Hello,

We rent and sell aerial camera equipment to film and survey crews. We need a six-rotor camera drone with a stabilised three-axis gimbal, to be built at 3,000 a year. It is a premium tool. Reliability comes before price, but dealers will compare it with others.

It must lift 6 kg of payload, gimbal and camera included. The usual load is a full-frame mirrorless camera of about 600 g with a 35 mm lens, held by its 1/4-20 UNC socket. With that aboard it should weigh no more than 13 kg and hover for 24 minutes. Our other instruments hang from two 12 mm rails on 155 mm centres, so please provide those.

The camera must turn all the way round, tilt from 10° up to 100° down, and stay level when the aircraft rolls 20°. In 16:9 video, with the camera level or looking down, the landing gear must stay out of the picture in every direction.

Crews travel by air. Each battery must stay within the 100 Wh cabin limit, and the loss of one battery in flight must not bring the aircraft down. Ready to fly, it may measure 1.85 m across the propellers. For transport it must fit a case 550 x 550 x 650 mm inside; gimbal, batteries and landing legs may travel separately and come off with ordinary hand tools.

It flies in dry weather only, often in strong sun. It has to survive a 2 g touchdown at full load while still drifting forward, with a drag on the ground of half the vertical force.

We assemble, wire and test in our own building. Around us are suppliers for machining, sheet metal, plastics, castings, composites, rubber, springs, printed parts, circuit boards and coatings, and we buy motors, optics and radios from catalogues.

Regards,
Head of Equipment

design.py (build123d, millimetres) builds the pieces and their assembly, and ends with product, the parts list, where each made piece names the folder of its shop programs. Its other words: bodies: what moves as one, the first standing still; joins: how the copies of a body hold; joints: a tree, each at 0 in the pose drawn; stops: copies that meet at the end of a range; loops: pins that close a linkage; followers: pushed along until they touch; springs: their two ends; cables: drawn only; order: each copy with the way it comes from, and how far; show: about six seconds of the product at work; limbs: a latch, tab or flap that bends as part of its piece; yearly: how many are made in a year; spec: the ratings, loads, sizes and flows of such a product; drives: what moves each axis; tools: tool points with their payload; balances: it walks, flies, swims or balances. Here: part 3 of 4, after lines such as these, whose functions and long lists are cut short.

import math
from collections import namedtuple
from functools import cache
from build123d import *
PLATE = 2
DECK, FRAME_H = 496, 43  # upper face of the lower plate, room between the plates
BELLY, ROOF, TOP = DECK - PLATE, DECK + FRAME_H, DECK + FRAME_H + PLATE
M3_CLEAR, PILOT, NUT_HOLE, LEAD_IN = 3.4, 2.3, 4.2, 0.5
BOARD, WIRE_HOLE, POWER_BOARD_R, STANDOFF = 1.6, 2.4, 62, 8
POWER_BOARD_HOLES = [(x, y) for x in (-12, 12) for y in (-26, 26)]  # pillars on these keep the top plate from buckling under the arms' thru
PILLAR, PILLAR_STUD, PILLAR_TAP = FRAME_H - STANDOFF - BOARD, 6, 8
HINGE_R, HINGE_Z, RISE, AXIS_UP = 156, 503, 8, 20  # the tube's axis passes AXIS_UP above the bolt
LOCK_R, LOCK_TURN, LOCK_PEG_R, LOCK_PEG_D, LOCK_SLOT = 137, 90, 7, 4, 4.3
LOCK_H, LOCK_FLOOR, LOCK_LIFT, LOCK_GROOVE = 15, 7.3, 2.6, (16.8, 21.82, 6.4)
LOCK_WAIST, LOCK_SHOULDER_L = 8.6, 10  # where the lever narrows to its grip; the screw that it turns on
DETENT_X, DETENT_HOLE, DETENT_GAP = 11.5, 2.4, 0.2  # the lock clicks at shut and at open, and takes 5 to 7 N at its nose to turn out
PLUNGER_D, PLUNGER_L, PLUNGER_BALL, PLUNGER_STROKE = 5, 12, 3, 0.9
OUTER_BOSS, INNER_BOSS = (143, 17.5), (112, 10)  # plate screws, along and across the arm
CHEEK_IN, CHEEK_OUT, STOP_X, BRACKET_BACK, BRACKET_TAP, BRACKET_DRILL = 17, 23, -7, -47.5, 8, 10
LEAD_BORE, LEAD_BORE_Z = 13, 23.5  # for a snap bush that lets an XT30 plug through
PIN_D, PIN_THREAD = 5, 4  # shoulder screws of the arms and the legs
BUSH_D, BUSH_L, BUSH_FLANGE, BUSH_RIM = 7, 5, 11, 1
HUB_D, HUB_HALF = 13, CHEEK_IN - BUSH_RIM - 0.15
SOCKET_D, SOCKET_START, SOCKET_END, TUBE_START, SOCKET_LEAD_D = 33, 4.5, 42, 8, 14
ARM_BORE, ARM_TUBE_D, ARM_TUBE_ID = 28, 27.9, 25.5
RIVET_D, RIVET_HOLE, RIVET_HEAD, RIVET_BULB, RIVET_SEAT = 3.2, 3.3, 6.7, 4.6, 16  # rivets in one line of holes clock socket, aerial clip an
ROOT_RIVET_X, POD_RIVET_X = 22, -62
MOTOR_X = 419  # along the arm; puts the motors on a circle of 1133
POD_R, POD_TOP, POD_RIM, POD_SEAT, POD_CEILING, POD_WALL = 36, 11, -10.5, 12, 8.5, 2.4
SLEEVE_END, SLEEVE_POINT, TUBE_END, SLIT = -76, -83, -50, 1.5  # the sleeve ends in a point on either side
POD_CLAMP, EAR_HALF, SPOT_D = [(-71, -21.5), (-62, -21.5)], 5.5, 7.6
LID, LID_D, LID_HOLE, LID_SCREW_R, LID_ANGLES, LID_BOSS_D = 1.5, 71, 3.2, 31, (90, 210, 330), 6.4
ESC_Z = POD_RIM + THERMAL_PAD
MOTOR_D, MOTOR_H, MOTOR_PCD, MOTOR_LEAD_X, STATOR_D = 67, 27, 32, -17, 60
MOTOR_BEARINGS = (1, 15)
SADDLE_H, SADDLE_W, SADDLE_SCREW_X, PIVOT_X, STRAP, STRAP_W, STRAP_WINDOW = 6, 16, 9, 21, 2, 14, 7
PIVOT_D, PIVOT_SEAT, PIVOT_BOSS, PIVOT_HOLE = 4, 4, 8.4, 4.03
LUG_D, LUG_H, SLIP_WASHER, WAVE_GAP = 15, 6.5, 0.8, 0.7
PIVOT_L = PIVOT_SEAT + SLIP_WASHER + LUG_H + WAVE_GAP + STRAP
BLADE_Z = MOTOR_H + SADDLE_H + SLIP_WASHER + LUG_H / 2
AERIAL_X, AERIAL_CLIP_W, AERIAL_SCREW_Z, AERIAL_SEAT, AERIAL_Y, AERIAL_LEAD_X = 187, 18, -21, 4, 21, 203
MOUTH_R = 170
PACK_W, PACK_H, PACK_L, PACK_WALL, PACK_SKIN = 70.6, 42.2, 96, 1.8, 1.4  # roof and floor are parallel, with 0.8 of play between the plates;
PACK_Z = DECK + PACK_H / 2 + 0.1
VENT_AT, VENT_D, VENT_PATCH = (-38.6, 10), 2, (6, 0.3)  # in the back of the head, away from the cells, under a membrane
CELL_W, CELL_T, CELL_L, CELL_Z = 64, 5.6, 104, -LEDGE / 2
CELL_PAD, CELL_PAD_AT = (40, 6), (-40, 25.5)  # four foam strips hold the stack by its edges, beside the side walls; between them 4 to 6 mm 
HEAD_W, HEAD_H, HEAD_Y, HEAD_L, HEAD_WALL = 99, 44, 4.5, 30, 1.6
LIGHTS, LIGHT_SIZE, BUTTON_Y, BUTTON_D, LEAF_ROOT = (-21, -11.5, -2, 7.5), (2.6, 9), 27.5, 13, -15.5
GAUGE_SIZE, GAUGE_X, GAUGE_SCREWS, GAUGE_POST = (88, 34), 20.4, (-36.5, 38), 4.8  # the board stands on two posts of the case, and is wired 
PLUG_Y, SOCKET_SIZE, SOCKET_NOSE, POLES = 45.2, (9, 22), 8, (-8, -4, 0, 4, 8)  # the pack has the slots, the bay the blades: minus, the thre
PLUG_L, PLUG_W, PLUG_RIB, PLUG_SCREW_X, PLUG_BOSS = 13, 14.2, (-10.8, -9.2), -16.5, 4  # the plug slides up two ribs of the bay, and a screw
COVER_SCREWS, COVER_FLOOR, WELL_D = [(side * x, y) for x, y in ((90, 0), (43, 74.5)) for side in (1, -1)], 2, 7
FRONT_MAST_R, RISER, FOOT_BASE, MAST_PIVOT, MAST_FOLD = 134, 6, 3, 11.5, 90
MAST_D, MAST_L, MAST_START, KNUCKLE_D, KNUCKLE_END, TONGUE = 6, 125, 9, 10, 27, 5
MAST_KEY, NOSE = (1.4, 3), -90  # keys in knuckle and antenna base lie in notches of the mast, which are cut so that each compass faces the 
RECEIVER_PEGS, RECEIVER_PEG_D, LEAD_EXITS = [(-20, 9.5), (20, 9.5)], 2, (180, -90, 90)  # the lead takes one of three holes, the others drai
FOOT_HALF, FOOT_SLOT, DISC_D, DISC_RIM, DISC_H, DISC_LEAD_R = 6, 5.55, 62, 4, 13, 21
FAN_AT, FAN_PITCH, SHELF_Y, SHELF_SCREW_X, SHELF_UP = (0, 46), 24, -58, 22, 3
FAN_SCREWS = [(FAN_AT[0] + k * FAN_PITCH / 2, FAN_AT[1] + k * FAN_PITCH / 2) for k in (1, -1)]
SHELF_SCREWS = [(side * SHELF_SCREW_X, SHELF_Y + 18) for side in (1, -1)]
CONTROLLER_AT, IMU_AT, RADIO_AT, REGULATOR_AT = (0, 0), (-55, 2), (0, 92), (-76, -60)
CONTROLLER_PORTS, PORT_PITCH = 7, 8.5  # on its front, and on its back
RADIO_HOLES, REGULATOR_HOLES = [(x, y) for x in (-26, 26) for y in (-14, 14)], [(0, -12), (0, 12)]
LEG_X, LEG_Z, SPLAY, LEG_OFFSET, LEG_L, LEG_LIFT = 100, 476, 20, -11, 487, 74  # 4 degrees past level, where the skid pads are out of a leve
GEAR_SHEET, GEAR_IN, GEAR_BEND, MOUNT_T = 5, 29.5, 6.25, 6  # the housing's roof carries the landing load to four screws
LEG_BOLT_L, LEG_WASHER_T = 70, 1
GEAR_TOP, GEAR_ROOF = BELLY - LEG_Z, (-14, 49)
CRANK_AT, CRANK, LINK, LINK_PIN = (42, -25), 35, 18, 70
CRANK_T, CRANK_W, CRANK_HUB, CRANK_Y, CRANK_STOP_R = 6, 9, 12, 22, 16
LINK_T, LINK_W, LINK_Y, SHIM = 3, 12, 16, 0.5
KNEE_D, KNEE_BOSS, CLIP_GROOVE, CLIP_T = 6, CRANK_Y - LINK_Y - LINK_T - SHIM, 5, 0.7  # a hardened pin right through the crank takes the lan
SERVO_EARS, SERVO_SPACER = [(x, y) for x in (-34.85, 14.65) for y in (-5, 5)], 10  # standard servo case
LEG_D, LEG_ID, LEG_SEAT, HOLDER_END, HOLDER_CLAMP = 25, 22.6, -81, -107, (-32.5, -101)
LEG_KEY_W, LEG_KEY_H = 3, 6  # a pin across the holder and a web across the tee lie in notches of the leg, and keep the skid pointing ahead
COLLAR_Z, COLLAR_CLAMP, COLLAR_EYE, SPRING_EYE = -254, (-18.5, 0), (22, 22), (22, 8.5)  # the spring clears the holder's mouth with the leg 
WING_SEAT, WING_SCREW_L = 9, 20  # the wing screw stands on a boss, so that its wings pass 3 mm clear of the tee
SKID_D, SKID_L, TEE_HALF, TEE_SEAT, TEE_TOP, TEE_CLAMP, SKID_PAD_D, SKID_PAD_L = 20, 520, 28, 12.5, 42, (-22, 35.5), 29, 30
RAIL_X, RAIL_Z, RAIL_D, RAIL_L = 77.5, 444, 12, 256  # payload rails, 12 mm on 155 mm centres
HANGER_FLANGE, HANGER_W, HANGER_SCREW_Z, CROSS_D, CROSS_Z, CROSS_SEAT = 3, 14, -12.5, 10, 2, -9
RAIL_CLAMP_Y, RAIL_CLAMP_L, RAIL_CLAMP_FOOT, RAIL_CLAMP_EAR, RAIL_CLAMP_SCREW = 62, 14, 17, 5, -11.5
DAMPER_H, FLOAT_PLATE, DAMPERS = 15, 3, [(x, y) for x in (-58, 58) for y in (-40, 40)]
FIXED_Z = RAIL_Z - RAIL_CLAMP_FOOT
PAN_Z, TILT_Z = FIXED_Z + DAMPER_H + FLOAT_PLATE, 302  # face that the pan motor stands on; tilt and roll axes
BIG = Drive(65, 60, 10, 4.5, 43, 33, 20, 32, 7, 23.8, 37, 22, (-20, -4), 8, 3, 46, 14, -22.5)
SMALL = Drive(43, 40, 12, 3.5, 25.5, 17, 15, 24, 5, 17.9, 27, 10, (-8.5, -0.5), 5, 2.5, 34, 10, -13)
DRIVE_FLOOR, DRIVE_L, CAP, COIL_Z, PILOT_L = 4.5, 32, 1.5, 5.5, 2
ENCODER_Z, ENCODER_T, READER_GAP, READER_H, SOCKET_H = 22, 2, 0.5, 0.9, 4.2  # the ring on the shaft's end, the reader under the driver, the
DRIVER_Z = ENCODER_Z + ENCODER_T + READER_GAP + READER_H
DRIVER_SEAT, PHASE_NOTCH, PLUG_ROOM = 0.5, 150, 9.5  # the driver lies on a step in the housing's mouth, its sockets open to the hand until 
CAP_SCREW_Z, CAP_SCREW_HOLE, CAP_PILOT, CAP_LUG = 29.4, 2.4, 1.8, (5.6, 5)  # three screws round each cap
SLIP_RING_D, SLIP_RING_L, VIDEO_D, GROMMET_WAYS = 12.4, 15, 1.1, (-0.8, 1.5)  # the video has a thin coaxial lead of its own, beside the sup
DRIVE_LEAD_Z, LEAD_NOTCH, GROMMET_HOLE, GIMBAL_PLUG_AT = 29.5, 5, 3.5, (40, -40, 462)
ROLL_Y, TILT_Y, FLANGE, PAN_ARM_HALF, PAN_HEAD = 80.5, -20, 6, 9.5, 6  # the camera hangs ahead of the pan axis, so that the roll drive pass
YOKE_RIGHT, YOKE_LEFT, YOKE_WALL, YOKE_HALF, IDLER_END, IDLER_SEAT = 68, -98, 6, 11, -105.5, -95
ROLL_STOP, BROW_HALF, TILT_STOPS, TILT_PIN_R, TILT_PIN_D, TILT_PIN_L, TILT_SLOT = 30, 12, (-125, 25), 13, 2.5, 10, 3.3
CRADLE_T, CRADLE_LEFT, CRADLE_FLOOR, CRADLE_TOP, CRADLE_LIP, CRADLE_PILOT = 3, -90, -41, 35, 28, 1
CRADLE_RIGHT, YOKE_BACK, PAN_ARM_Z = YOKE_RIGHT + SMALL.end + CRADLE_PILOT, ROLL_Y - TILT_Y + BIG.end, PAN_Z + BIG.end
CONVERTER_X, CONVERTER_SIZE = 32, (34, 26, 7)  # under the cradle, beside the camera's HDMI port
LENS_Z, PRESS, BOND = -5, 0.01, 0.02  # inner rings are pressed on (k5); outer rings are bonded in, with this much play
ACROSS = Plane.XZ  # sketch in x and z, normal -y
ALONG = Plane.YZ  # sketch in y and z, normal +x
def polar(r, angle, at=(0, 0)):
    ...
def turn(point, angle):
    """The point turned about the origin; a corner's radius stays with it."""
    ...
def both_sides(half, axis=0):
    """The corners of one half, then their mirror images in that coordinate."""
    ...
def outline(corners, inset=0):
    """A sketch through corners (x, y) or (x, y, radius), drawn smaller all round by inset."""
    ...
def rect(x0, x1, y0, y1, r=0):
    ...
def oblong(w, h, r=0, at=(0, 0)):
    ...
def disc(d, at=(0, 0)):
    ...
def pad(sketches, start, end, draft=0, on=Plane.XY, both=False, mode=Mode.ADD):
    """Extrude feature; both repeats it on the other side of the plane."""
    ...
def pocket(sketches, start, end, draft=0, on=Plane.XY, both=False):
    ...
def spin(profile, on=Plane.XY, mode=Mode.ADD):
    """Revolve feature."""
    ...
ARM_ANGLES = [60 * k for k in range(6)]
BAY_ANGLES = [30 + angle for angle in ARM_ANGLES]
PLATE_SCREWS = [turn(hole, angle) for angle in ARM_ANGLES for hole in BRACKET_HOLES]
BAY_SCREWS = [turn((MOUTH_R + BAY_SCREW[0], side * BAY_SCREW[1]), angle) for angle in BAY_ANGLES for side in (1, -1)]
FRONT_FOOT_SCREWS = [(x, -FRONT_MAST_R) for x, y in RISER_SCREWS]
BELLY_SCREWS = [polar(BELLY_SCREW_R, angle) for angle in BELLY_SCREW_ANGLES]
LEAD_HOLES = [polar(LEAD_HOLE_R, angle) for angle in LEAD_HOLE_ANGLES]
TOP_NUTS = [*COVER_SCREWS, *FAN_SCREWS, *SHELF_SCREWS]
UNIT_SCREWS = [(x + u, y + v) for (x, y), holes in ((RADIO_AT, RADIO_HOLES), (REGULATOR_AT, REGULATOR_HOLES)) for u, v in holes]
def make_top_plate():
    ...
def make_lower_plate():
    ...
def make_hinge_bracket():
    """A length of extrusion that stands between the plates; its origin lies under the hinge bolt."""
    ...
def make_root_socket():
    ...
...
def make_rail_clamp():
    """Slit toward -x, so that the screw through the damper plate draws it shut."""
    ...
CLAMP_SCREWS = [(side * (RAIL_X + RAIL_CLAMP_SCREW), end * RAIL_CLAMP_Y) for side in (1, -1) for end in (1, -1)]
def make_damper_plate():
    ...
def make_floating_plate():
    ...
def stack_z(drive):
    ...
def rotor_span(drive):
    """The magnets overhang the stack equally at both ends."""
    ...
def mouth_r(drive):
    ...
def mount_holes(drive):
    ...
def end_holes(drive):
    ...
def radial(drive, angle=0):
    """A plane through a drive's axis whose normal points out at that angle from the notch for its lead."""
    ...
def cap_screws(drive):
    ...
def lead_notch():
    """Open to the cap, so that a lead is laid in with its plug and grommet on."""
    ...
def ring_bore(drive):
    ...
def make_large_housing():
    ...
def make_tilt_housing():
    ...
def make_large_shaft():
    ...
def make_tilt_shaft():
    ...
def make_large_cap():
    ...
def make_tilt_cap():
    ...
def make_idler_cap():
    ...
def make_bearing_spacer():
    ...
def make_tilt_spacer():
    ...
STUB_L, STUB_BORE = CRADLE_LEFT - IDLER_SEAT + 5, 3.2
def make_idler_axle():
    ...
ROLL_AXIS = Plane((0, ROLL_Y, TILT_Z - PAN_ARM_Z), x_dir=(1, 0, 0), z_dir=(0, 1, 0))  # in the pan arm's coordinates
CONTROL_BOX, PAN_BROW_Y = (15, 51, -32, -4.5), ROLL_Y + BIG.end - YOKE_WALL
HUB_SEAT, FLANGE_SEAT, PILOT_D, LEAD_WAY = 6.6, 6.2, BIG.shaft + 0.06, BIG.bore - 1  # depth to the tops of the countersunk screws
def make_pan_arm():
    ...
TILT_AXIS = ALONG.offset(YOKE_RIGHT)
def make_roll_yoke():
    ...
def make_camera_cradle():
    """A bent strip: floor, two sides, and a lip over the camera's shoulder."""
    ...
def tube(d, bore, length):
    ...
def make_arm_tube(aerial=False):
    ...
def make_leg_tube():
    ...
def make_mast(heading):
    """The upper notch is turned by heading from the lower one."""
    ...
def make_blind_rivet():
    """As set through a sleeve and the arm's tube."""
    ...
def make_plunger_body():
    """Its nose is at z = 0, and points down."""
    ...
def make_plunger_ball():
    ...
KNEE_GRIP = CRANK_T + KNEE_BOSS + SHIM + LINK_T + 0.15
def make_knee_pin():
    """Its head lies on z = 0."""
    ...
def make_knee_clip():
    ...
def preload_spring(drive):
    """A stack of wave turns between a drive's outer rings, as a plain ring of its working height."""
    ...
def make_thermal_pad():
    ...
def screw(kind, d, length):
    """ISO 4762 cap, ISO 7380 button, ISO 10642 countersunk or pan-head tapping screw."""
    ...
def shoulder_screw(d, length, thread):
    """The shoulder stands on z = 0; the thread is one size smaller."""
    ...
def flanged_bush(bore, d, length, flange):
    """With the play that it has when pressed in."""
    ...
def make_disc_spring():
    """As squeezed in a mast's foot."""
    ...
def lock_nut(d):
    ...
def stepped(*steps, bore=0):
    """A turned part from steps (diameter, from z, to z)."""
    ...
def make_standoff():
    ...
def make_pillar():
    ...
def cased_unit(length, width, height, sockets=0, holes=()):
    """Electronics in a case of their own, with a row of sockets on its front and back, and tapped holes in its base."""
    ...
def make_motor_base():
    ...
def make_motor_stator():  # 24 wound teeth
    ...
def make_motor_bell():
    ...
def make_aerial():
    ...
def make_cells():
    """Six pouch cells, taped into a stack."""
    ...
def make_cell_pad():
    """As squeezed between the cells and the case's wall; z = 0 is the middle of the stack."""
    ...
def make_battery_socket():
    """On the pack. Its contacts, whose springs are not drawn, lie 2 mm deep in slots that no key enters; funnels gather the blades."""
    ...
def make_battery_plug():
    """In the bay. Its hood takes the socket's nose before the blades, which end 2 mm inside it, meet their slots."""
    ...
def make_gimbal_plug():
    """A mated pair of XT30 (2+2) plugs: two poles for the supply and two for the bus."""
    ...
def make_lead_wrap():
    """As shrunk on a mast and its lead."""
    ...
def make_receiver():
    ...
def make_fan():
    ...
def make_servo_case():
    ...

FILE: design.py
def make_servo_output():
    with BuildPart() as output:
        pad(spline(), 9.6, 15.4)
        pocket(disc(3), 15.4, 10.6)
    return output.part


EYE_R, EYE_WIRE, SPRING_WIRE, SPRING_D, SPRING_COIL, HOOK_R = 3, 2, 1, 7, 70, 3.2
SPRING_TOP = (SPRING_EYE[0], SPRING_EYE[1] - EYE_R)  # the hook lies round the bottom of the eye
SPRING_FOOT = turn((LEG_OFFSET + COLLAR_EYE[0], COLLAR_Z + COLLAR_EYE[1] + 11.5), SPLAY)
SPRING_L = math.dist(SPRING_TOP, SPRING_FOOT)


def make_eye_bolt():
    with BuildPart() as bolt:
        spin([(EYE_R + a * EYE_WIRE / 2, b * EYE_WIRE / 2, 0.9) for a, b in ((-1, -1), (1, -1), (1, 1), (-1, 1))], ALONG)
        pad(disc(5), EYE_R + 0.2, GEAR_TOP - GEAR_SHEET - SPRING_EYE[1])
        pad(disc(3), EYE_R + 0.2, GEAR_TOP - SPRING_EYE[1] - 0.2)
    return bolt.part


def make_leg_spring():
    """As fitted, up z from the ring on the collar: a hook, the coils, a long straight leg and a second hook."""
    low, high = HOOK_R - 2.1, SPRING_L - HOOK_R + 1.55
    with BuildPart() as spring:
        spin([(0, low + HOOK_R), (SPRING_D / 2, low + HOOK_R + 2), (SPRING_D / 2, SPRING_COIL), (SPRING_WIRE / 2, SPRING_COIL + 4), (SPRING_WIRE / 2, high - HOOK_R), (0, high - HOOK_R)])
        pocket(disc(SPRING_D - 2 * SPRING_WIRE), low + HOOK_R + 3, SPRING_COIL - 1)
        with Locations(ALONG.location * Pos(0, low), ACROSS.location * Pos(0, high)):
            Torus(HOOK_R, SPRING_WIRE / 2 - 0.02)
    return spring.part


def make_thumb_screw():
    with BuildPart() as part:
        pad(disc(3), -WING_SCREW_L, 0)
        pad(disc(7), 0, 6)
        pad(outline(both_sides([(4, 2, 0), (8, 4, 1), (8, 10, 2)])), -1.8, 1.8, on=ACROSS)
    return part.part


def make_damper():
    with BuildPart() as damper:
        spin([(2, 0), (7.5, 0), (7.5, 1.5), (6.3, DAMPER_H / 2, 15), (7.5, DAMPER_H - 1.5), (7.5, DAMPER_H), (2, DAMPER_H), (2, DAMPER_H - 6), (0, DAMPER_H - 6), (0, 6), (2, 6)])
    return damper.part


def frameless_stator(drive):
    r, inner, z = drive.stator / 2, drive.gap / 2, stack_z(drive)
    ends = [(r - 1.8, z), (r - 1.8, COIL_Z + 1), (r - 2.8, COIL_Z), (inner + 2.3, COIL_Z), (inner + 1.3, COIL_Z + 1), (inner + 1.3, z), (inner, z)]
    with BuildPart() as stator:
        spin([(r, z), *ends, *[(x, 2 * z + drive.stack - h) for x, h in ends[::-1]], (r, z + drive.stack)])
    return stator.part


def frameless_rotor(drive):
    return stepped((drive.gap - 1, *rotor_span(drive)), bore=drive.rotor)


DRIVER_TOP = DRIVER_Z + BOARD


def driver_sockets(drive):
    """For the lead that comes in, the motor's phases, and the lead that goes on through the shaft: (plane, distance of its outer end from the axis)."""
    rim = mouth_r(drive)
    return [(radial(drive), rim - PLUG_ROOM), (radial(drive, 120), rim - PLUG_ROOM), (radial(drive, 240), rim - 5)]


def driver_board(drive):
    """A ring-shaped board with the encoder's reader under it, three keyed sockets on it, and a notch in its rim for the motor's leads."""
    rim = mouth_r(drive) - 0.05
    with BuildPart() as board:
        add(stepped((2 * rim, DRIVER_Z, DRIVER_TOP), bore=SLIP_RING_D + 0.2 if drive is BIG else 7))
        pocket(rect(-2.5, 2.5, DRIVER_Z, DRIVER_TOP), rim - 3, rim, on=radial(drive, PHASE_NOTCH))
        pad(oblong(3, 3, 0, ((drive.rotor - 3.5) / 2, 0)), DRIVER_Z, DRIVER_Z - READER_H)
        for side, mouth in driver_sockets(drive):
            pad(rect(-4, 4, DRIVER_TOP, DRIVER_TOP + SOCKET_H), mouth, mouth - 4, on=side)
    return board.part


def make_slip_ring():
    """Its flange lies on the pan drive's board."""
    return stepped((SLIP_RING_D, DRIVER_TOP - SLIP_RING_L, DRIVER_TOP), (17, DRIVER_TOP, DRIVER_TOP + 1.2), bore=5)


def encoder_ring(drive):
    return stepped((drive.rotor - 1, ENCODER_Z, ENCODER_Z + ENCODER_T), bore=ring_bore(drive))


def drive_grommet(drive):
    """Moulded on the lead; it fills the notch, and has a flange on either side of the wall."""
    inner, outer, half = mouth_r(drive), drive.d / 2, LEAD_NOTCH / 2 + 1
    with BuildPart() as grommet:
        pad(lead_notch(), inner - 1.4, outer + 1, on=radial(drive))
        for start, end in ((inner - 1.4, inner - 0.35), (outer, outer + 1)):
            pad(rect(-half, half, DRIVE_LEAD_Z - LEAD_NOTCH / 2, DRIVE_L), start, end, on=radial(drive))
        pocket([disc(d, (x, DRIVE_LEAD_Z)) for d, x in zip((2.7, VIDEO_D + 0.1), GROMMET_WAYS)], 0, outer + 1, on=radial(drive))
    return grommet.part


def make_camera_body():
    floor = CRADLE_FLOOR + CRADLE_T
    with BuildPart() as body:
        pad(outline([(-82, -26, 9), (-48, -26, 11), (-44, -8, 3), (45, -8, 5), (45, 22, 4), (-82, 22, 6)]), floor, 24)
        pad(rect(-82, 45, -8, 22, 5), 24, 30, 10)
        pad(outline(both_sides([(23, 29), (22, 38, 2), (12, 57, 4), (5, 61, 2)])), 10, -26, on=ACROSS)  # viewfinder
        pad(disc(68, (0, LENS_Z + 2)), 8, 12, on=ACROSS)  # lens mount
        pad([disc(19, (-63, 9)), disc(19, (-35, 9))], 30, 37)  # dials
        pad(disc(10, (-65, -16)), 24, 28)  # shutter button
        pad(rect(-42, 40, floor + 6, 20, 2), -22, -25, on=ACROSS)  # screen
        pocket(disc(47), 12, 7, on=ACROSS.location * Pos(0, LENS_Z))  # E-mount bayonet
        pocket(disc(50), 9.5, 7, on=ACROSS.location * Pos(0, LENS_Z))
        pocket(disc(6.35), floor, floor + 6)  # 1/4-20 UNC tripod socket
    return body.part


def make_camera_lens():
    with BuildPart() as lens:
        spin([(0, 7.5), (24.8, 7.5), (24.8, 9.5), (23.4, 9.5), (23.4, 12), (30.5, 12), (30.5, 24), (29.8, 24.5), (30.5, 25), (30.5, 43), (29, 44), (28, 52), (24.5, 52), (24, 48), (17, 47), (16, 45), (11, 45), (9, 46.5), (0, 47.5)], ACROSS.location * Pos(0, LENS_Z))
    return lens.part


def make_tripod_screw():
    with BuildPart() as part:
        add(stepped((6.35, -7.5, 0), (13, 0, 2.5)))
        pocket(oblong(14, 1.4), 1.2, 2.5)
    return part.part


# ================================================================ where things stand
def at(points, z=0, down=False):
    """A place at each point of the plan; down turns a screw head downward."""
    return [Pos(x, y, z) * Rot(180 * down, 0, 0) for x, y in points]


def on_each(frames, places):
    return [frame * place for frame in frames for place in (places if isinstance(places, list) else [places])]


def crosswise(x, y, z, way=1):
    """A place whose own z points along y, or against it."""
    return Pos(x, y, z) * Rot(-90 * way, 0, 0)


OUTWARD, INWARD, UNDER = Rot(0, 90, 0), Rot(0, -90, 0), Rot(180, 0, 0)
LEAD_BUSHES = [Pos(x, 0, DECK + LEAD_BORE_Z - HINGE_Z) * way for x, way in ((BRACKET_BACK, INWARD), (STOP_X, OUTWARD))]
CORNERS = [Rot(0, 0, angle) for angle in ARM_ANGLES]
HINGES = on_each(CORNERS, Pos(HINGE_R, 0, HINGE_Z))
TUBES = on_each(HINGES, Rot(0, -RISE, 0) * Pos(0, 0, AXIS_UP))
PODS = on_each(TUBES, Pos(MOTOR_X, 0, 0))
MOTORS = on_each(PODS, Pos(0, 0, POD_SEAT))
HUBS = on_each(MOTORS, Rot(0, 0, 90))
BLADE_PLACES = [Rot(0, 0, angle) * Pos(PIVOT_X, 0, BLADE_Z) for angle in (180, 0)]
LOCKS = on_each(CORNERS, Pos(LOCK_R, 0, TOP))
BAYS = [Rot(0, 0, angle) * Pos(MOUTH_R, 0, ROOF) for angle in BAY_ANGLES]
PACKS = on_each(BAYS, Pos(0, 0, PACK_Z - ROOF))
FEET = [Pos(0, -FRONT_MAST_R, TOP + RISER), CORNERS[1] * Pos(INNER_BOSS[0], 0, TOP) * Rot(0, 0, -90), CORNERS[2] * Pos(INNER_BOSS[0], 0, TOP) * Rot(0, 0, 90)]
MASTS = on_each(FEET, Pos(0, 0, MAST_PIVOT))
MAST_PLACES = on_each(MASTS, Pos(0, (TONGUE - FOOT_SLOT) / 2, MAST_START))
HEADINGS = [NOSE - round(foot.orientation.Z) for foot in FEET]
DISC_PLACES = [mast * Pos(0, 0, MAST_L) * Rot(0, 0, heading) for mast, heading in zip(MAST_PLACES, HEADINGS)]
MAST_LEADS = [place * Rot(0, 0, angle) for place, angle in zip(DISC_PLACES, LEAD_EXITS)]
SIDES = (1, -1)  # right, left
GEARS = [Rot(0, 0, angle) * Pos(LEG_X, 0, LEG_Z) for angle in (0, 180)]
LEGS = on_each(GEARS, Rot(0, -SPLAY, 0))
COLLARS = on_each(LEGS, Pos(LEG_OFFSET, 0, COLLAR_Z))
TEES = on_each(LEGS, Pos(LEG_OFFSET, 0, -LEG_L))
HANGERS = [Rot(0, 0, angle) * Pos(RAIL_X, end * HANGER_Y, RAIL_Z) for angle in (0, 180) for end in (1, -1)]
CROSSING = Pos(0, TILT_Y, TILT_Z)
PAN, ROLL, TILT = Pos(0, 0, PAN_Z), Pos(0, 0, PAN_ARM_Z) * ROLL_AXIS.location, CROSSING * TILT_AXIS.location
GIMBAL_DRIVES = {"pan": (PAN, BIG), "roll": (ROLL, BIG), "tilt": (TILT, SMALL)}
CAP_SCREWS = [frame * side.location * Pos(0, CAP_SCREW_Z, drive.d / 2) for frame, drive in GIMBAL_DRIVES.values() for side in cap_screws(drive)]
BALL_Z = math.sqrt(PLUNGER_BALL**2 - DETENT_HOLE**2) / 2  # the detent's ball, seated in its hole
SIDE_ARMS, FRONT_ARMS = (0, 3), (4, 5)
AERIAL_GROMMETS = on_each([TUBES[k] for k in SIDE_ARMS], crosswise(AERIAL_LEAD_X, ARM_TUBE_D / 2, 0))


def in_gear(point, y, angle=0, way=1):
    """On both retracts, whose servos lie at the back: z of the place points along y, and its x at that angle."""
    x, z = polar(1, angle)
    return [Plane((side * (LEG_X + point[0]), y, LEG_Z + point[1]), x_dir=(side * x, 0, z), z_dir=(0, way, 0)).location for side in SIDES]


def clamp_screws(frames, points):
    return on_each(frames, [crosswise(x, -EAR_HALF, z, -1) for x, z in points])


def clamp_nuts(frames, points):
    return on_each(frames, [crosswise(x, EAR_HALF, z) for x, z in points])


def spring_place(gear):
    way = (SPRING_TOP[0] - SPRING_FOOT[0], 0, SPRING_TOP[1] - SPRING_FOOT[1])
    return gear * Plane((SPRING_FOOT[0], 0, SPRING_FOOT[1]), x_dir=(way[2], 0, -way[0]), z_dir=way).location

SERVOS, SERVO_OUTPUTS = (in_gear(CRANK_AT, SERVO_Y, angle, -1) for angle in (0, CRANK_ANGLE))
MOUNTS = [in_gear((0, 0), MOUNT_BACK, way=-1)[0], in_gear((0, 0), MOUNT_BACK - MOUNT_T)[1]]
MOUNT_PLACES = [in_gear(hole, MOUNT_BACK)[k] for k in range(2) for hole in MOUNT_SCREWS]
UNDER_FEET = [(k, h) for k in (1, 2) for h in (2, 3)]  # corner and hole: plate screws that also hold a mast foot
UNDER_HANGERS = [(k, h) for k in (1, 4) for h in (1, 3)] + [(k, h) for k in (2, 5) for h in (0, 2)]
ALL_HOLES = [(k, h) for k in range(6) for h in range(4)]
TOP_HOLES = [hole for hole in ALL_HOLES if hole not in UNDER_FEET]
BELLY_HOLES = [hole for hole in ALL_HOLES if hole not in UNDER_HANGERS and hole[0] not in SIDE_ARMS]


def plate_screws(holes, z, down=False):
    return at([PLATE_SCREWS[4 * k + h] for k, h in holes], z, down)


def placed(part, places):
    return [place * part for place in (places if isinstance(places, list) else [places])]


if __name__ == "__main__":
    m3 = {length: screw("button", 3, length) for length in (6, 8, 10, 12, 14, 16, 18, 30)}
    clamp_screw, nut3, nut4, tapping = screw("cap", 3, 16), lock_nut(3), lock_nut(4), screw("tapping", 2.9, 9.5)
    pod, lid, rivet, wave_washer, small_tapping = make_motor_pod(), make_pod_lid(), make_blind_rivet(), tube(9, 4.3, 0.5), screw("tapping", 2.2, 6.5)
    slip_washer, press_nut = tube(9, 4.3, SLIP_WASHER), stepped((NUT_HOLE, -1.5, 0), (5.6, 0, 1.5), bore=3)
    strap_z, big_seats = BLADE_Z + LUG_H / 2 + WAVE_GAP, on_each([PAN, ROLL], [Pos(0, 0, z) for z in BIG.seats])
    bush, lead_bush = flanged_bush(PIN_D, BUSH_D, BUSH_L, BUSH_FLANGE), stepped((LEAD_BORE, -2, 0), (LEAD_BORE + 2, 0, 1), bore=LEAD_BORE - 1.6)
    grommet = stepped((GROMMET_HOLE - 0.04, -1.4, 0), (6, 0, 1), bore=2.1)
    idler, tilt_seats, tilt_wall = CROSSING * Pos(IDLER_SEAT, 0, 0) * INWARD, on_each([TILT], [Pos(0, 0, z) for z in SMALL.seats]), CRADLE_T - CRADLE_PILOT
    assembly = Compound(children=[
        *placed(make_lower_plate(), Pos(0, 0, BELLY)),  # Lower plate
        *placed(make_top_plate(), Pos(0, 0, ROOF)),  # Top plate
        *placed(make_hinge_bracket(), on_each(CORNERS, Pos(HINGE_R, 0, DECK))),  # Hinge bracket
        *placed(lead_bush, on_each(HINGES, LEAD_BUSHES)),  # Lead bush
        *placed(lead_bush, [*at(LEAD_HOLES, DECK), *at(LEAD_HOLES, TOP)]),  # Plate bush
        *placed(m3[8], [*plate_screws(BELLY_HOLES, BELLY, True), *plate_screws(TOP_HOLES, TOP)]),  # Plate screw
        *placed(press_nut, [*at(TOP_NUTS, ROOF, True), *at(BELLY_SCREWS, DECK)]),  # Press nut
        *placed(make_standoff(), at(POWER_BOARD_HOLES, DECK)),  # Board standoff
        *placed(screw("button", 3, 5), at(POWER_BOARD_HOLES, BELLY, True)),  # Standoff screw
        *placed(make_pillar(), at(POWER_BOARD_HOLES, DECK + STANDOFF + BOARD)),  # Frame pillar
        *placed(m3[8], at(POWER_BOARD_HOLES, TOP)),  # Pillar screw
        *placed(make_power_board(), Pos(0, 0, DECK + STANDOFF)),  # Power board
        *placed(make_bottom_cover(), Pos(0, 0, BELLY)),  # Bottom cover
        *placed(make_top_cover(), Pos(0, 0, TOP)),  # Top cover
        *placed(m3[6], [*at(COVER_SCREWS, TOP + COVER_FLOOR), *at(BELLY_SCREWS, BELLY - COVER_FLOOR, True)]),  # Cover screw
        *placed(make_arm_lock(), LOCKS),  # Arm lock
        *placed(wave_washer, on_each(LOCKS, Pos(0, 0, LOCK_FLOOR + 0.1))),  # Lock wave washer
        *placed(shoulder_screw(4, LOCK_SHOULDER_L, 7), on_each(LOCKS, Pos(0, 0, -PLATE))),  # Lock screw
        *placed(make_plunger_body(), on_each(LOCKS, Pos(DETENT_X, 0, DETENT_GAP))),  # Lock plunger
        *placed(make_plunger_ball(), on_each(LOCKS, Pos(DETENT_X, 0, BALL_Z))),  # Lock plunger ball

        *placed(make_root_socket(), HINGES),  # Root socket
        *placed(bush, on_each(HINGES, [crosswise(0, s * HUB_HALF, 0, s) for s in SIDES])),  # Hinge bush
        *placed(shoulder_screw(PIN_D, CHEEK_IN + CHEEK_OUT, CHEEK_OUT - CHEEK_IN), on_each(HINGES, crosswise(0, -CHEEK_IN, 0))),  # Hinge bolt
        *placed(tube(SOCKET_LEAD_D - 0.1, SOCKET_LEAD_D - 2, 6), on_each(TUBES, Pos(TUBE_START, 0, 0) * INWARD)),  # Arm lead sleeve
        *placed(make_arm_tube(), on_each([TUBES[k] for k in range(6) if k not in SIDE_ARMS], Pos(TUBE_START, 0, 0) * OUTWARD)),  # Arm tube
        *placed(make_arm_tube(True), on_each([TUBES[k] for k in SIDE_ARMS], Pos(TUBE_START, 0, 0) * OUTWARD)),  # Side arm tube
        *placed(grommet, AERIAL_GROMMETS),  # Aerial grommet
        *placed(rivet, on_each(TUBES, [crosswise(x, -RIVET_SEAT, 0, -1) for x in (ROOT_RIVET_X, MOTOR_X + POD_RIVET_X)])),  # Arm rivet
        *placed(rivet, on_each([TUBES[k] for k in SIDE_ARMS], crosswise(AERIAL_X, -RIVET_SEAT, 0, -1))),  # Aerial rivet
        *placed(pod, PODS[:4]),  # Motor pod
        *placed(pod, PODS[4:]),  # Front motor pod
        *placed(clamp_screw, clamp_screws(PODS, POD_CLAMP)),  # Pod clamp screw
        *placed(nut3, clamp_nuts(PODS, POD_CLAMP)),  # Pod clamp nut
        *placed(make_pod_lens(), on_each(PODS, Pos(POD_R - POD_WALL - 0.2, 0, 0))),  # Pod lens
        *placed(make_speed_controller(), on_each(PODS, Pos(0, 0, ESC_Z))),  # Speed controller
        *placed(make_thermal_pad(), on_each(PODS, Pos(0, 0, POD_RIM))),  # Thermal pad
        *placed(lid, on_each(PODS[:4], Pos(0, 0, POD_RIM - LID))),  # Pod lid
        *placed(lid, on_each(PODS[4:], Pos(0, 0, POD_RIM - LID))),  # Front pod lid
        *placed(tapping, on_each(PODS, at(LID_SCREWS, POD_RIM - LID, True))),  # Lid screw
        *placed(make_motor_base(), MOTORS),  # Motor base
        *placed(make_motor_stator(), MOTORS),  # Motor stator
        *placed(tube(16, 8, 5), on_each(MOTORS, [Pos(0, 0, z) for z in MOTOR_BEARINGS])),  # Motor bearing
        *placed(make_motor_bell(), HUBS),  # Motor bell
        *placed(m3[8], on_each(PODS, at(MOTOR_SCREWS, POD_CEILING, True))),  # Motor screw
        *placed(make_hub_saddle(), on_each(HUBS, Pos(0, 0, MOTOR_H))),  # Hub saddle
        *placed(screw("flat", 3, 10), on_each(HUBS, at(SADDLE_SCREWS, MOTOR_H + SADDLE_H))),  # Saddle screw
        *placed(slip_washer, on_each(HUBS, at(PIVOTS, MOTOR_H + SADDLE_H))),  # Slip washer
        *placed(make_blade_cw(), on_each(HUBS[0::2], BLADE_PLACES)),  # Propeller blade CW
        *placed(make_blade_ccw(), on_each(HUBS[1::2], BLADE_PLACES)),  # Propeller blade CCW
        *placed(wave_washer, on_each(HUBS, at(PIVOTS, strap_z - WAVE_GAP + 0.1))),  # Hub wave washer
        *placed(make_hub_strap(), on_each(HUBS, Pos(0, 0, strap_z))),  # Hub strap
        *placed(shoulder_screw(PIVOT_D, PIVOT_L, 7), on_each(HUBS, at(PIVOTS, MOTOR_H + SADDLE_H - PIVOT_SEAT))),  # Pivot screw
        *placed(make_aerial_clip(), on_each([TUBES[k] for k in SIDE_ARMS], Pos(AERIAL_X, 0, 0))),  # Aerial clip
        *placed(make_aerial(), on_each([TUBES[k] for k in SIDE_ARMS], Pos(AERIAL_X, AERIAL_Y, AERIAL_SCREW_Z))),  # Rod aerial
        *placed(m3[30], on_each([TUBES[k] for k in SIDE_ARMS], crosswise(AERIAL_X, -AERIAL_SEAT, AERIAL_SCREW_Z, -1))),  # Aerial screw

        *placed(make_battery_bay(), BAYS),  # Battery bay
        *placed(tapping, at(BAY_SCREWS, TOP)),  # Bay screw
        *placed(make_battery_plug(), on_each(PACKS, Pos(0, PLUG_Y, 0))),  # Battery plug
        *placed(small_tapping, on_each(BAYS, at([(PLUG_SCREW_X, PLUG_Y)], -PLUG_BOSS - 2, True))),  # Socket screw
        *placed(make_battery_case(), PACKS),  # Battery case
        *placed(make_cells(), on_each(PACKS, Pos(PACK_WALL - PACK_L, 0, CELL_Z))),  # Battery cells
        *placed(make_cell_pad(), on_each(PACKS, [Pos(0, s * CELL_PAD_AT[1], CELL_Z) * way for way in (Pos(), UNDER) for s in SIDES])),  # Cell pad
        *placed(make_battery_socket(), on_each(PACKS, Pos(0, PLUG_Y, 0))),  # Battery socket
        *placed(stepped((VENT_PATCH[0], 0, VENT_PATCH[1])), on_each(PACKS, Pos(PACK_WALL, *VENT_AT) * OUTWARD)),  # Vent membrane
        *placed(make_battery_face(), PACKS),  # Battery face
        *placed(make_battery_button(), on_each(PACKS, Pos(HEAD_L - HEAD_WALL, BUTTON_Y, 0))),  # Battery button
        *placed(make_light_guide(), on_each(PACKS, Pos(HEAD_L - HEAD_WALL, 0, 0))),  # Light guide
        *placed(make_battery_board(), on_each(PACKS, ALONG.offset(GAUGE_X).location)),  # Battery board
        *placed(small_tapping, on_each(PACKS, [Pos(GAUGE_X + BOARD, y, 0) * OUTWARD for y in GAUGE_SCREWS])),  # Battery board screw

        *placed(cased_unit(64, 42, 19, CONTROLLER_PORTS), Pos(*CONTROLLER_AT, TOP)),  # Flight controller
        *placed(cased_unit(26, 34, 18, 1), [Pos(*IMU_AT, TOP), *at([(s * 14, SHELF_Y - 5) for s in SIDES], TOP + SHELF_UP + PLATE)]),  # Inertial unit
        *placed(make_sensor_shelf(), Pos(0, SHELF_Y, TOP + SHELF_UP)),  # Sensor shelf
        *placed(tube(6, 3.2, SHELF_UP), at(SHELF_SCREWS, TOP)),  # Shelf spacer
        *placed(m3[10], at(SHELF_SCREWS, TOP + SHELF_UP + PLATE)),  # Shelf screw
        *placed(make_fan(), Pos(*FAN_AT, TOP)),  # Fan
        *placed(m3[14], at(FAN_SCREWS, TOP + 10)),  # Fan screw
        *placed(cased_unit(68, 44, 21, 5, RADIO_HOLES), Pos(*RADIO_AT, BELLY) * UNDER),  # Radio
        *placed(cased_unit(26, 40, 35, 3, REGULATOR_HOLES), Pos(*REGULATOR_AT, BELLY) * UNDER),  # Power unit
        *placed(screw("flat", 3, 6), at(UNIT_SCREWS, DECK)),  # Unit screw
        *placed(make_mast_riser(), FEET[0] * Pos(0, 0, -RISER)),  # Mast riser
        *placed(screw("flat", 3, 6), at(FRONT_FOOT_SCREWS, ROOF, True)),  # Riser screw
        *placed(m3[8], on_each(FEET[:1], at(FOOT_SCREWS, FOOT_BASE))),  # Front foot screw
        *placed(make_mast_foot(), FEET),  # Mast foot
        *placed(m3[12], plate_screws(UNDER_FEET, TOP + FOOT_BASE)),  # Foot screw
        *placed(make_mast_knuckle(), on_each(MASTS, Pos(0, (TONGUE - FOOT_SLOT) / 2, 0))),  # Mast knuckle
        *placed(make_disc_spring(), on_each(MASTS, crosswise(0, TONGUE - FOOT_SLOT / 2, 0))),  # Mast disc spring
        *placed(m3[16], on_each(MASTS, crosswise(0, FOOT_HALF - 0.3, 0))),  # Mast screw
        *placed(nut3, on_each(MASTS, crosswise(0, 0.3 - FOOT_HALF, 0, -1))),  # Mast nut
        *placed(make_mast(HEADINGS[0]), MAST_PLACES[0]),  # Mast
        *placed(make_mast(HEADINGS[1]), MAST_PLACES[1]),  # Right rear mast
        *placed(make_mast(HEADINGS[2]), MAST_PLACES[2]),  # Left rear mast
        *placed(make_lead_wrap(), MAST_LEADS),  # Lead wrap
        *placed(make_antenna_base(), DISC_PLACES),  # Antenna base
        *placed(make_receiver(), on_each(DISC_PLACES, Pos(0, 0, 1.5))),  # Satellite receiver
        *placed(make_antenna_dome(), on_each(DISC_PLACES, Pos(0, 0, DISC_RIM))),  # Antenna dome

        *placed(make_retract_housing_right(), GEARS[0]),  # Retract housing right
        *placed(make_retract_housing_left(), GEARS[1]),  # Retract housing left
        *placed(m3[14], on_each(GEARS, at(GEAR_SCREWS, GEAR_TOP - GEAR_SHEET, True))),  # Retract screw
        *placed(make_eye_bolt(), on_each(GEARS, Pos(SPRING_EYE[0], 0, SPRING_EYE[1]))),  # Spring eye
        *placed(make_servo_mount(), MOUNTS),  # Servo mount
        *placed(tube(7, 3.2, 0.5), MOUNT_PLACES),  # Mount washer
        *placed(m3[12], on_each(MOUNT_PLACES, Pos(0, 0, 0.5))),  # Mount screw
        *placed(flanged_bush(CRANK_HUB, CRANK_BUSH_D, MOUNT_BACK - GEAR_IN + BUSH_RIM, 20), in_gear(CRANK_AT, GEAR_IN, way=-1)),  # Crank bush
        *placed(screw("cap", 3, 10), in_gear(CRANK_STOP, GEAR_IN, way=-1)),  # Crank stop
        *placed(make_servo_case(), SERVOS),  # Leg servo
        *placed(make_servo_output(), SERVO_OUTPUTS),  # Leg servo output
        *placed(tube(6, 3.2, SERVO_SPACER), on_each(SERVOS, at(SERVO_EARS, 2.5))),  # Servo spacer
        *placed(m3[18], on_each(SERVOS, at(SERVO_EARS, 0, True))),  # Servo screw
        *placed(make_servo_crank(), in_gear(CRANK_AT, CRANK_Y, CRANK_ANGLE)),  # Servo crank
        *placed(m3[6], in_gear(CRANK_AT, CRANK_Y + SPLINE_END - CRANK_WEB, way=-1)),  # Crank screw
        *placed(make_retract_link(), in_gear(KNEE_AT, LINK_Y, LINK_ANGLE)),  # Retract link
        *placed(tube(12, KNEE_D + 0.05, SHIM), in_gear(KNEE_AT, LINK_Y + LINK_T)),  # Knee shim
        *placed(make_knee_pin(), in_gear(KNEE_AT, CRANK_Y + CRANK_T)),  # Knee pin
        *placed(make_knee_clip(), in_gear(KNEE_AT, CRANK_Y + CRANK_T - KNEE_GRIP - CLIP_T, 90)),  # Knee clip
        *placed(tube(10, PIN_D + 0.05, SHIM), in_gear(PIN_AT, PIN_BOSS)),  # Link shim
        *placed(shoulder_screw(PIN_D, LEG_PIN_L, 6), in_gear(PIN_AT, -PIN_BOSS)),  # Link pin
        *placed(nut4, in_gear(PIN_AT, -PIN_BOSS, way=-1)),  # Link nut
        *placed(make_leg_holder(), LEGS),  # Leg holder
        *placed(tube(LEG_KEY_W, LEG_KEY_W - 1.2, KEY_PIN_L), on_each(LEGS, crosswise(KEY_PIN_AT[0], -KEY_PIN_L / 2, KEY_PIN_AT[1]))),  # Leg key pin
        *placed(bush, on_each(GEARS, [crosswise(0, s * LEG_HUB_HALF, 0, s) for s in SIDES])),  # Leg bush
        *placed(tube(10, 5.3, LEG_WASHER_T), in_gear((0, 0), -GEAR_IN - GEAR_SHEET, way=-1)),  # Leg washer
        *placed(shoulder_screw(PIN_D, LEG_BOLT_L, 6), in_gear((0, 0), GEAR_IN + GEAR_SHEET, way=-1)),  # Leg bolt
        *placed(nut4, in_gear((0, 0), GEAR_IN + GEAR_SHEET)),  # Leg nut
        *placed(make_leg_tube(), on_each(TEES, Pos(0, 0, TEE_SEAT))),  # Leg tube
        *placed(make_spring_collar(), COLLARS),  # Spring collar
        *placed(clamp_screw, [*clamp_screws(LEGS, [HOLDER_CLAMP]), *clamp_screws(COLLARS, [COLLAR_CLAMP])]),  # Leg clamp screw
        *placed(nut3, [*clamp_nuts(LEGS, [HOLDER_CLAMP]), *clamp_nuts(COLLARS, [COLLAR_CLAMP])]),  # Leg clamp nut
        *placed(make_leg_spring(), [spring_place(gear) for gear in GEARS]),  # Leg spring
        *placed(make_skid_tee(), TEES),  # Skid tee
        *placed(make_thumb_screw(), on_each(TEES, Pos(-WING_SEAT, *TEE_CLAMP) * INWARD)),  # Tee thumb screw
        *placed(nut3, on_each(TEES, Pos(EAR_HALF, *TEE_CLAMP) * OUTWARD)),  # Tee nut
        *placed(tube(SKID_D, 18, SKID_L), on_each(TEES, crosswise(0, -SKID_L / 2, 0))),  # Skid
        *placed(make_skid_pad(), on_each(TEES, [crosswise(0, s * SKID_L / 2, 0, s) for s in SIDES])),  # Skid pad

        *placed(make_rail_hanger(), HANGERS),  # Rail hanger
        *placed(m3[12], plate_screws(UNDER_HANGERS, BELLY - HANGER_FLANGE, True)),  # Hanger screw
        *placed(clamp_screw, on_each(HANGERS, Pos(EAR_HALF, 0, HANGER_SCREW_Z) * OUTWARD)),  # Hanger clamp screw
        *placed(nut3, on_each(HANGERS, Pos(-EAR_HALF, 0, HANGER_SCREW_Z) * INWARD)),  # Hanger clamp nut
        *placed(tube(CROSS_D, 8, 2 * (RAIL_X + CROSS_SEAT)), on_each(HANGERS[:2], Pos(CROSS_SEAT, 0, CROSS_Z) * INWARD)),  # Cross tube
        *placed(tube(RAIL_D, 10, RAIL_L), [crosswise(s * RAIL_X, -RAIL_L / 2, RAIL_Z) for s in SIDES]),  # Payload rail
        *placed(make_rail_clamp(), [Pos(s * RAIL_X, end * RAIL_CLAMP_Y, RAIL_Z) * Rot(0, 0, 90 - 90 * s) for s in SIDES for end in SIDES]),  # Rail clamp
        *placed(screw("cap", 3, 30), at(CLAMP_SCREWS, FIXED_Z - PLATE, True)),  # Rail clamp screw
        *placed(nut3, at(CLAMP_SCREWS, RAIL_Z + RAIL_CLAMP_EAR)),  # Rail clamp nut
        *placed(make_damper_plate(), Pos(0, 0, FIXED_Z - PLATE)),  # Damper plate
        *placed(make_damper(), at(DAMPERS, FIXED_Z)),  # Damper
        *placed(screw("button", 4, 6), at(DAMPERS, FIXED_Z - PLATE, True)),  # Damper screw
        *placed(screw("button", 4, 8), at(DAMPERS, PAN_Z)),  # Floating plate screw
        *placed(make_floating_plate(), Pos(0, 0, PAN_Z - FLOAT_PLATE)),  # Floating plate

        *placed(make_large_housing(), [PAN, ROLL]),  # Gimbal drive housing
        *placed(m3[6], on_each([PAN], at(mount_holes(BIG), -FLOAT_PLATE, True))),  # Pan drive screw
        *placed(screw("flat", 3, 10), [*on_each([ROLL], at(mount_holes(BIG), -FLANGE_SEAT, True)), *on_each([TILT], at(mount_holes(SMALL), -FLANGE_SEAT, True))]),  # Drive screw
        *placed(tube(BIG.bearing, BIG.inner + 0.1, BIG.width), big_seats),  # Drive bearing outer ring
        *placed(tube(BIG.inner, BIG.shaft, BIG.width), big_seats),  # Drive bearing inner ring
        *placed(make_bearing_spacer(), on_each([PAN, ROLL], Pos(0, 0, BIG.seats[0] + BIG.width))),  # Bearing spacer
        *placed(preload_spring(BIG), on_each([PAN, ROLL], Pos(0, 0, BIG.seats[0] + BIG.width))),  # Drive wave spring
        *placed(make_large_shaft(), [PAN, ROLL]),  # Gimbal drive shaft
        *placed(frameless_stator(BIG), [PAN, ROLL]),  # Gimbal motor stator
        *placed(frameless_rotor(BIG), [PAN, ROLL]),  # Gimbal motor rotor
        *placed(encoder_ring(BIG), [PAN, ROLL]),  # Encoder ring
        *placed(driver_board(BIG), [PAN, ROLL]),  # Gimbal driver
        *placed(make_large_cap(), on_each([PAN, ROLL], Pos(0, 0, DRIVE_L))),  # Gimbal drive cap
        *placed(small_tapping, CAP_SCREWS),  # Cap screw
        *placed(make_slip_ring(), PAN),  # Slip ring
        *placed(make_gimbal_plug(), Pos(*GIMBAL_PLUG_AT)),  # Gimbal plug
        *placed(make_pan_arm(), Pos(0, 0, PAN_ARM_Z)),  # Pan arm
        *placed(cased_unit(29, 15, 15), Pos(-1.2, (CONTROL_BOX[0] + CONTROL_BOX[1]) / 2, PAN_ARM_Z + (CONTROL_BOX[2] + CONTROL_BOX[3]) / 2) * ALONG.location),  # Gimbal controller
        *placed(make_roll_yoke(), CROSSING),  # Roll yoke
        *placed(screw("flat", 3, 12), on_each([PAN, ROLL], at(end_holes(BIG), BIG.end - HUB_SEAT, True))),  # Shaft screw
        *placed(tube(LEAD_WAY - 0.1, LEAD_WAY - 1, 8), on_each([PAN, ROLL], Pos(0, 0, BIG.end - 8))),  # Lead sleeve
        *placed(tube(SMALL.bore - 1.1, SMALL.bore - 2, tilt_wall + 1), TILT * Pos(0, 0, SMALL.end - tilt_wall - 1)),  # Tilt lead sleeve
        *placed(drive_grommet(BIG), [PAN, ROLL]),  # Drive grommet
        *placed(drive_grommet(SMALL), TILT),  # Tilt grommet
        *placed(make_tilt_housing(), TILT),  # Tilt housing
        *placed(screw("cap", 2.5, 8), on_each([TILT], at(end_holes(SMALL), SMALL.end - tilt_wall, True))),  # Tilt screw
        *placed(tube(SMALL.bearing, SMALL.inner + 0.1, SMALL.width), tilt_seats),  # Tilt bearing outer ring
        *placed(tube(SMALL.inner, SMALL.shaft, SMALL.width), tilt_seats),  # Tilt bearing inner ring
        *placed(make_tilt_spacer(), tilt_seats[0] * Pos(0, 0, SMALL.width)),  # Tilt spacer
        *placed(preload_spring(SMALL), tilt_seats[0] * Pos(0, 0, SMALL.width)),  # Tilt wave spring
        *placed(make_tilt_shaft(), TILT),  # Tilt shaft
        *placed(frameless_stator(SMALL), TILT),  # Tilt motor stator
        *placed(frameless_rotor(SMALL), TILT),  # Tilt motor rotor
        *placed(encoder_ring(SMALL), TILT),  # Tilt encoder ring
        *placed(driver_board(SMALL), TILT),  # Tilt driver
        *placed(make_tilt_cap(), TILT * Pos(0, 0, DRIVE_L)),  # Tilt cap
        *placed(tube(16, 10.7, 5), idler),  # Idler bearing outer ring
        *placed(tube(10.6, 8, 5), idler),  # Idler bearing inner ring
        *placed(make_idler_axle(), CROSSING * Pos(CRADLE_LEFT, 0, 0) * INWARD),  # Idler axle
        *placed(m3[16], CROSSING * Pos(CRADLE_LEFT - STUB_L - 2, 0, 0) * INWARD),  # Idler screw
        *placed(make_idler_cap(), CROSSING * Pos(IDLER_END, 0, 0) * INWARD),  # Idler cap
        *placed(tube(TILT_PIN_D, TILT_PIN_D - 1, TILT_PIN_L), CROSSING * Pos(CRADLE_LEFT + CRADLE_T - 0.3, TILT_PIN_R, 0) * INWARD),  # Tilt stop pin
        *placed(make_camera_cradle(), CROSSING),  # Camera cradle
        *placed(cased_unit(40, 26, 11), CROSSING * Pos(-62, 0, CRADLE_FLOOR) * UNDER),  # Gimbal inertial unit
        *placed(cased_unit(*CONVERTER_SIZE), CROSSING * Pos(CONVERTER_X, 0, CRADLE_FLOOR) * UNDER),  # Video converter
        *placed(make_camera_body(), CROSSING),  # Camera body
        *placed(make_camera_lens(), CROSSING),  # Camera lens
        *placed(make_tripod_screw(), CROSSING * Pos(0, 0, CRADLE_FLOOR) * UNDER),  # Tripod screw
    ])


# ================================================================ pieces
BLACK, RED, CARBON, ANODISED, PAINTED = "#1c1c1e plastic", "#d8202a plastic", "#2b2b2d plastic", "#242426 anodised", "#242426 paint"
NYLON, LAMINATE, SHELL = "PA6-GF30", "phenolic laminate", "PC-ABS V0"


def made(folder, material, finish, **more):
    return {"folder": folder, "material": material, "finish": finish, **more}


def bought(name, material, finish, grams, **more):
    return {"bought": name, "material": material, "finish": finish, "grams": round(grams, 2), **more}


def standard(name):
    return {"bought": name, "finish": "blackened steel"}


def carbon_tube(d, bore, length):
    return bought(f"roll-wrapped carbon fibre tube {d:g} x {bore:g}, {length:g} long", "carbon fibre", CARBON, 1.55e-3 * math.pi / 4 * (d * d - bore * bore) * length)

def thread(d, start, end, male=False, pitch=None):
    return {"male": male, "d": d, "pitch": pitch or {2.5: 0.45, 3: 0.5, 4: 0.7, 5: 0.8}[d], "from": list(start), "to": list(end)}


def tapped(places, z0, z1, d=3):
    return [thread(d, (x, y, z0), (x, y, z1)) for x, y in places]


def shoulder(d, length, tip, grams):
    return bought(f"shoulder screw {d} x {length:g}, M{d - 1} x {tip:g}, 12.9, with thread lock", "alloy steel 12.9", "blackened steel", grams, threads=[thread(d - 1, (0, 0, 0), (0, 0, -tip), True)])


MOTOR = "brushless outrunner motor 6010, 130 KV, 52 V 30 A, thrust 50 N"
SERVO = "hobby servo standard 65 g, digital, 270 deg, 3.2 N m, with potentiometer"
BIG_MOTOR, SMALL_MOTOR = "frameless gimbal motor 6010, bore 33, 18 V, 0.5 N m", "frameless gimbal motor 4012, bore 17, 18 V, 0.16 N m"
PLUNGER = "ball plunger M5 x 12, slot, steel, 6 to 12 N, with thread lock"
CAMERA, ARM_TUBE_L = "mirrorless camera with 35 mm lens", MOTOR_X + TUBE_END - TUBE_START
MAST_NAMES = ("Mast", "Right rear mast", "Left rear mast")
PIECES = {
    "Lower plate": made("lower_plate", LAMINATE, CARBON), "Top plate": made("top_plate", LAMINATE, CARBON),
    "Hinge bracket": made("hinge_bracket", "aluminium 6061-T6", ANODISED), "Power board": made("power_board", "FR4", "green"),
    "Bottom cover": made("bottom_cover", "ASA", BLACK), "Top cover": made("top_cover", "ASA", "#38383b plastic"), "Arm lock": made("arm_lock", NYLON, RED),
    "Root socket": made("root_socket", "aluminium A380", PAINTED), "Motor pod": made("motor_pod", NYLON, BLACK), "Front motor pod": made("motor_pod", NYLON, RED),
    "Pod lens": made("pod_lens", "PC", "#c8c8c4 plastic"), "Speed controller": made("speed_controller", "FR4", "green"),
    "Pod lid": made("pod_lid", "aluminium A380", PAINTED), "Front pod lid": made("pod_lid", "aluminium A380", "#d8202a paint"),
    "Hub saddle": made("hub_saddle", "aluminium A380", PAINTED), "Hub strap": made("hub_strap", "aluminium 5052-H32", ANODISED),
    "Propeller blade CW": made("blade_cw", NYLON, CARBON), "Propeller blade CCW": made("blade_ccw", NYLON, CARBON), "Aerial clip": made("aerial_clip", NYLON, BLACK),
    "Battery bay": made("battery_bay", SHELL, BLACK), "Battery case": made("battery_case", SHELL, CARBON), "Battery face": made("battery_face", SHELL, "#303033 plastic"),
    "Battery button": made("battery_button", SHELL, "#77777a plastic"), "Light guide": made("light_guide", "PC", "#b8b8b4 plastic"), "Battery board": made("battery_board", "FR4", "green"),
    "Sensor shelf": made("sensor_shelf", LAMINATE, CARBON), "Mast riser": made("mast_riser", "aluminium 6061-T6", ANODISED), "Mast foot": made("mast_foot", NYLON, BLACK),
    "Mast knuckle": made("mast_knuckle", NYLON, BLACK), "Antenna base": made("antenna_base", "ASA", BLACK), "Antenna dome": made("antenna_dome", "ASA", "#deded8 plastic"),
    "Retract housing right": made("retract_housing_right", "aluminium 5052-H32", "#38383b anodised"), "Retract housing left": made("retract_housing_left", "aluminium 5052-H32", "#38383b anodised"),
    "Servo mount": made("servo_mount", "aluminium 6061-T6", ANODISED),
    "Servo crank": made("servo_crank", "zinc", PAINTED), "Retract link": made("retract_link", "aluminium 6061-T6", ANODISED), "Leg holder": made("leg_holder", "aluminium A380", PAINTED),
    "Spring collar": made("spring_collar", NYLON, BLACK), "Skid tee": made("skid_tee", NYLON, BLACK), "Skid pad": made("skid_pad", "silicone", "black rubber"),
    "Rail hanger": made("rail_hanger", NYLON, BLACK), "Rail clamp": made("rail_clamp", NYLON, BLACK),
    "Damper plate": made("damper_plate", LAMINATE, CARBON), "Floating plate": made("floating_plate", LAMINATE, CARBON),
    "Gimbal drive housing": made("drive_housing", "aluminium 6061-T6", "#38383b anodised"), "Gimbal drive shaft": made("drive_shaft", "aluminium 7075-T6", "aluminium"),
    "Bearing spacer": made("bearing_spacer", "aluminium 6061-T6", "aluminium"), "Gimbal drive cap": made("drive_cap", "ASA", CARBON),
    "Pan arm": made("pan_arm", "aluminium A380", PAINTED), "Roll yoke": made("roll_yoke", "aluminium A380", PAINTED),
    "Tilt housing": made("tilt_housing", "aluminium 6061-T6", "#8c8c90 anodised"), "Tilt shaft": made("tilt_shaft", "aluminium 7075-T6", "aluminium"), "Tilt cap": made("tilt_cap", "ASA", CARBON),
    "Tilt spacer": made("tilt_spacer", "aluminium 6061-T6", "aluminium"), "Idler axle": made("idler_axle", "stainless steel 303", "stainless steel"), "Idler cap": made("idler_cap", "ASA", CARBON), "Camera cradle": made("camera_cradle", "aluminium 5052-H32", "#6a6a6e anodised"),

    # every screw that goes into tapped metal has a medium thread lock; the names of standard parts have no word for it
    **{name: standard(f"ISO7380 M3x{length}") for length, names in {
        5: ["Standoff screw"], 6: ["Cover screw", "Crank screw", "Pan drive screw"], 8: ["Plate screw", "Pillar screw", "Motor screw", "Front foot screw"], 10: ["Shelf screw"],
        12: ["Foot screw", "Hanger screw", "Mount screw"], 14: ["Fan screw", "Retract screw"], 16: ["Mast screw", "Idler screw"], 18: ["Servo screw"], 30: ["Aerial screw"]}.items() for name in names},
    **{name: standard("ISO4762 M3x16") for name in ("Pod clamp screw", "Leg clamp screw", "Hanger clamp screw")},
    **{name: standard("ISO10511 M3") for name in ("Pod clamp nut", "Leg clamp nut", "Hanger clamp nut", "Rail clamp nut", "Mast nut", "Tee nut")},
    "Mount washer": standard("ISO7089 M3"), "Leg washer": standard("ISO7089 M5"), "Link nut": standard("ISO10511 M4"), "Leg nut": standard("ISO10511 M4"), "Floating plate screw": standard("ISO7380 M4x8"),
    "Crank stop": standard("ISO4762 M3x10"), "Rail clamp screw": standard("ISO4762 M3x30"), "Tilt screw": standard("ISO4762 M2.5x8"), "Damper screw": standard("ISO7380 M4x6"),
    "Saddle screw": standard("ISO10642 M3x10"), "Drive screw": standard("ISO10642 M3x10"), "Shaft screw": standard("ISO10642 M3x12"), "Riser screw": standard("ISO10642 M3x6"), "Unit screw": standard("ISO10642 M3x6"),
    "Lid screw": standard("TAPPING 2.9x9.5"), "Bay screw": standard("TAPPING 2.9x9.5"), **dict.fromkeys(("Battery board screw", "Socket screw", "Cap screw"), standard("TAPPING 2.2x6.5")),
    **dict.fromkeys(("Arm rivet", "Aerial rivet"), bought("stainless blind rivet 3.2 x 8, dome, grip 3 to 5", "stainless steel", "blackened steel", 0.76, set=True)),
    "Lock plunger": bought(PLUNGER, "mild steel", "blackened steel", 1.4, threads=[thread(PLUNGER_D, (0, 0, PLUNGER_L), (0, 0, 0), True)]), "Lock plunger ball": bought(PLUNGER, "hardened steel", "hardened steel", 0.11),
    "Drive wave spring": bought("crest-to-crest wave spring 31.5 x 28.5, free height 14, 12 N/mm", "stainless spring steel", "stainless steel", 1.8),
    "Tilt wave spring": bought("crest-to-crest wave spring 23.5 x 20.5, free height 5, 15 N/mm", "stainless spring steel", "stainless steel", 0.6),
    **dict.fromkeys(("Lock wave washer", "Hub wave washer"), bought("light wave spring washer 4.3 x 9, free height 1.2, 60 N/mm", "spring steel", "blackened steel", 0.1)),
    "Mast disc spring": bought("disc spring 8 x 3.2 x 0.5, free height 0.7, 357 N", "spring steel 51CrV4", "blackened steel", 0.17),
    **dict.fromkeys(("Lead bush", "Plate bush"), bought("nylon snap bush for leads, hole 13", "PA6", BLACK, 0.2)),
    "Arm lead sleeve": bought("nylon sleeve for leads, 13.9 x 12 x 6", "PA6", BLACK, 0.26),
    "Lead sleeve": bought("nylon sleeve for leads, 6.9 x 6 x 8", "PA6", BLACK, 0.08), "Tilt lead sleeve": bought("nylon sleeve for leads, 3.9 x 3 x 3", "PA6", BLACK, 0.02),
    "Aerial grommet": bought("rubber grommet with one flange for a 2 mm lead, hole 3.5", "rubber CR", "black rubber", 0.04),
    "Drive grommet": bought("rubber lay-in grommet for a 2.6 and a 1.1 mm lead, notch 5, wall 2", "rubber CR", "black rubber", 0.15),
    "Tilt grommet": bought("rubber lay-in grommet for a 2.6 and a 1.1 mm lead, notch 5, wall 1", "rubber CR", "black rubber", 0.12),
    "Slip washer": {"bought": "NYLON M4"}, "Link shim": bought("shim ring 5 x 10 x 0.5, steel, DIN 988", "steel", "steel", 0.23), "Knee shim": bought("shim ring 6 x 12 x 0.5, steel, DIN 988", "steel", "steel", 0.33),
    "Knee pin": bought("headed pin 6 m6, grip 12, with a groove for an E-clip, hardened and ground", "hardened steel", "steel", 3.6), "Knee clip": standard("DIN6799 5"),
    "Press nut": bought("broaching nut M3 for laminate, knurled shank, hole 4.2", "steel", "zinc steel", 0.3, threads=tapped([(0, 0)], -1.5, 1.5)),
    "Lock screw": shoulder(4, LOCK_SHOULDER_L, 7, 2.1), "Pivot screw": shoulder(PIVOT_D, PIVOT_L, 7, 2.5),
    "Hinge bolt": shoulder(PIN_D, CHEEK_IN + CHEEK_OUT, CHEEK_OUT - CHEEK_IN, 8.6), "Link pin": shoulder(PIN_D, LEG_PIN_L, 6, 7.8), "Leg bolt": shoulder(PIN_D, LEG_BOLT_L, 6, 13.2),
    "Board standoff": bought("brass pillar M3 x 8, tapped through, 5.5 across flats", "brass", "brass", 1.3, threads=tapped([(0, 0)], 0, STANDOFF)),
    "Frame pillar": bought(f"aluminium pillar M3, male and female, 5.5 across flats, cut to {PILLAR:g}", "aluminium", "aluminium", 2.3,
                           threads=[thread(3, (0, 0, 0), (0, 0, -PILLAR_STUD), True), *tapped([(0, 0)], PILLAR, PILLAR - PILLAR_TAP)]),
    "Shelf spacer": bought("aluminium round spacer M3 x 3, plain, outside 6", "aluminium", "aluminium", 0.2),
    "Servo spacer": bought("aluminium round spacer M3 x 10, plain, outside 6", "aluminium", ANODISED, 0.55),
    # plain bushes are moulded oversize for an H7 bore, and are drawn as pressed in
    **dict.fromkeys(("Hinge bush", "Leg bush"), bought("flanged plain bush 5 x 7 x 5, flange 11, plastic", "filled pa6 with solid lubricant", "dark grey plastic", 0.22)),
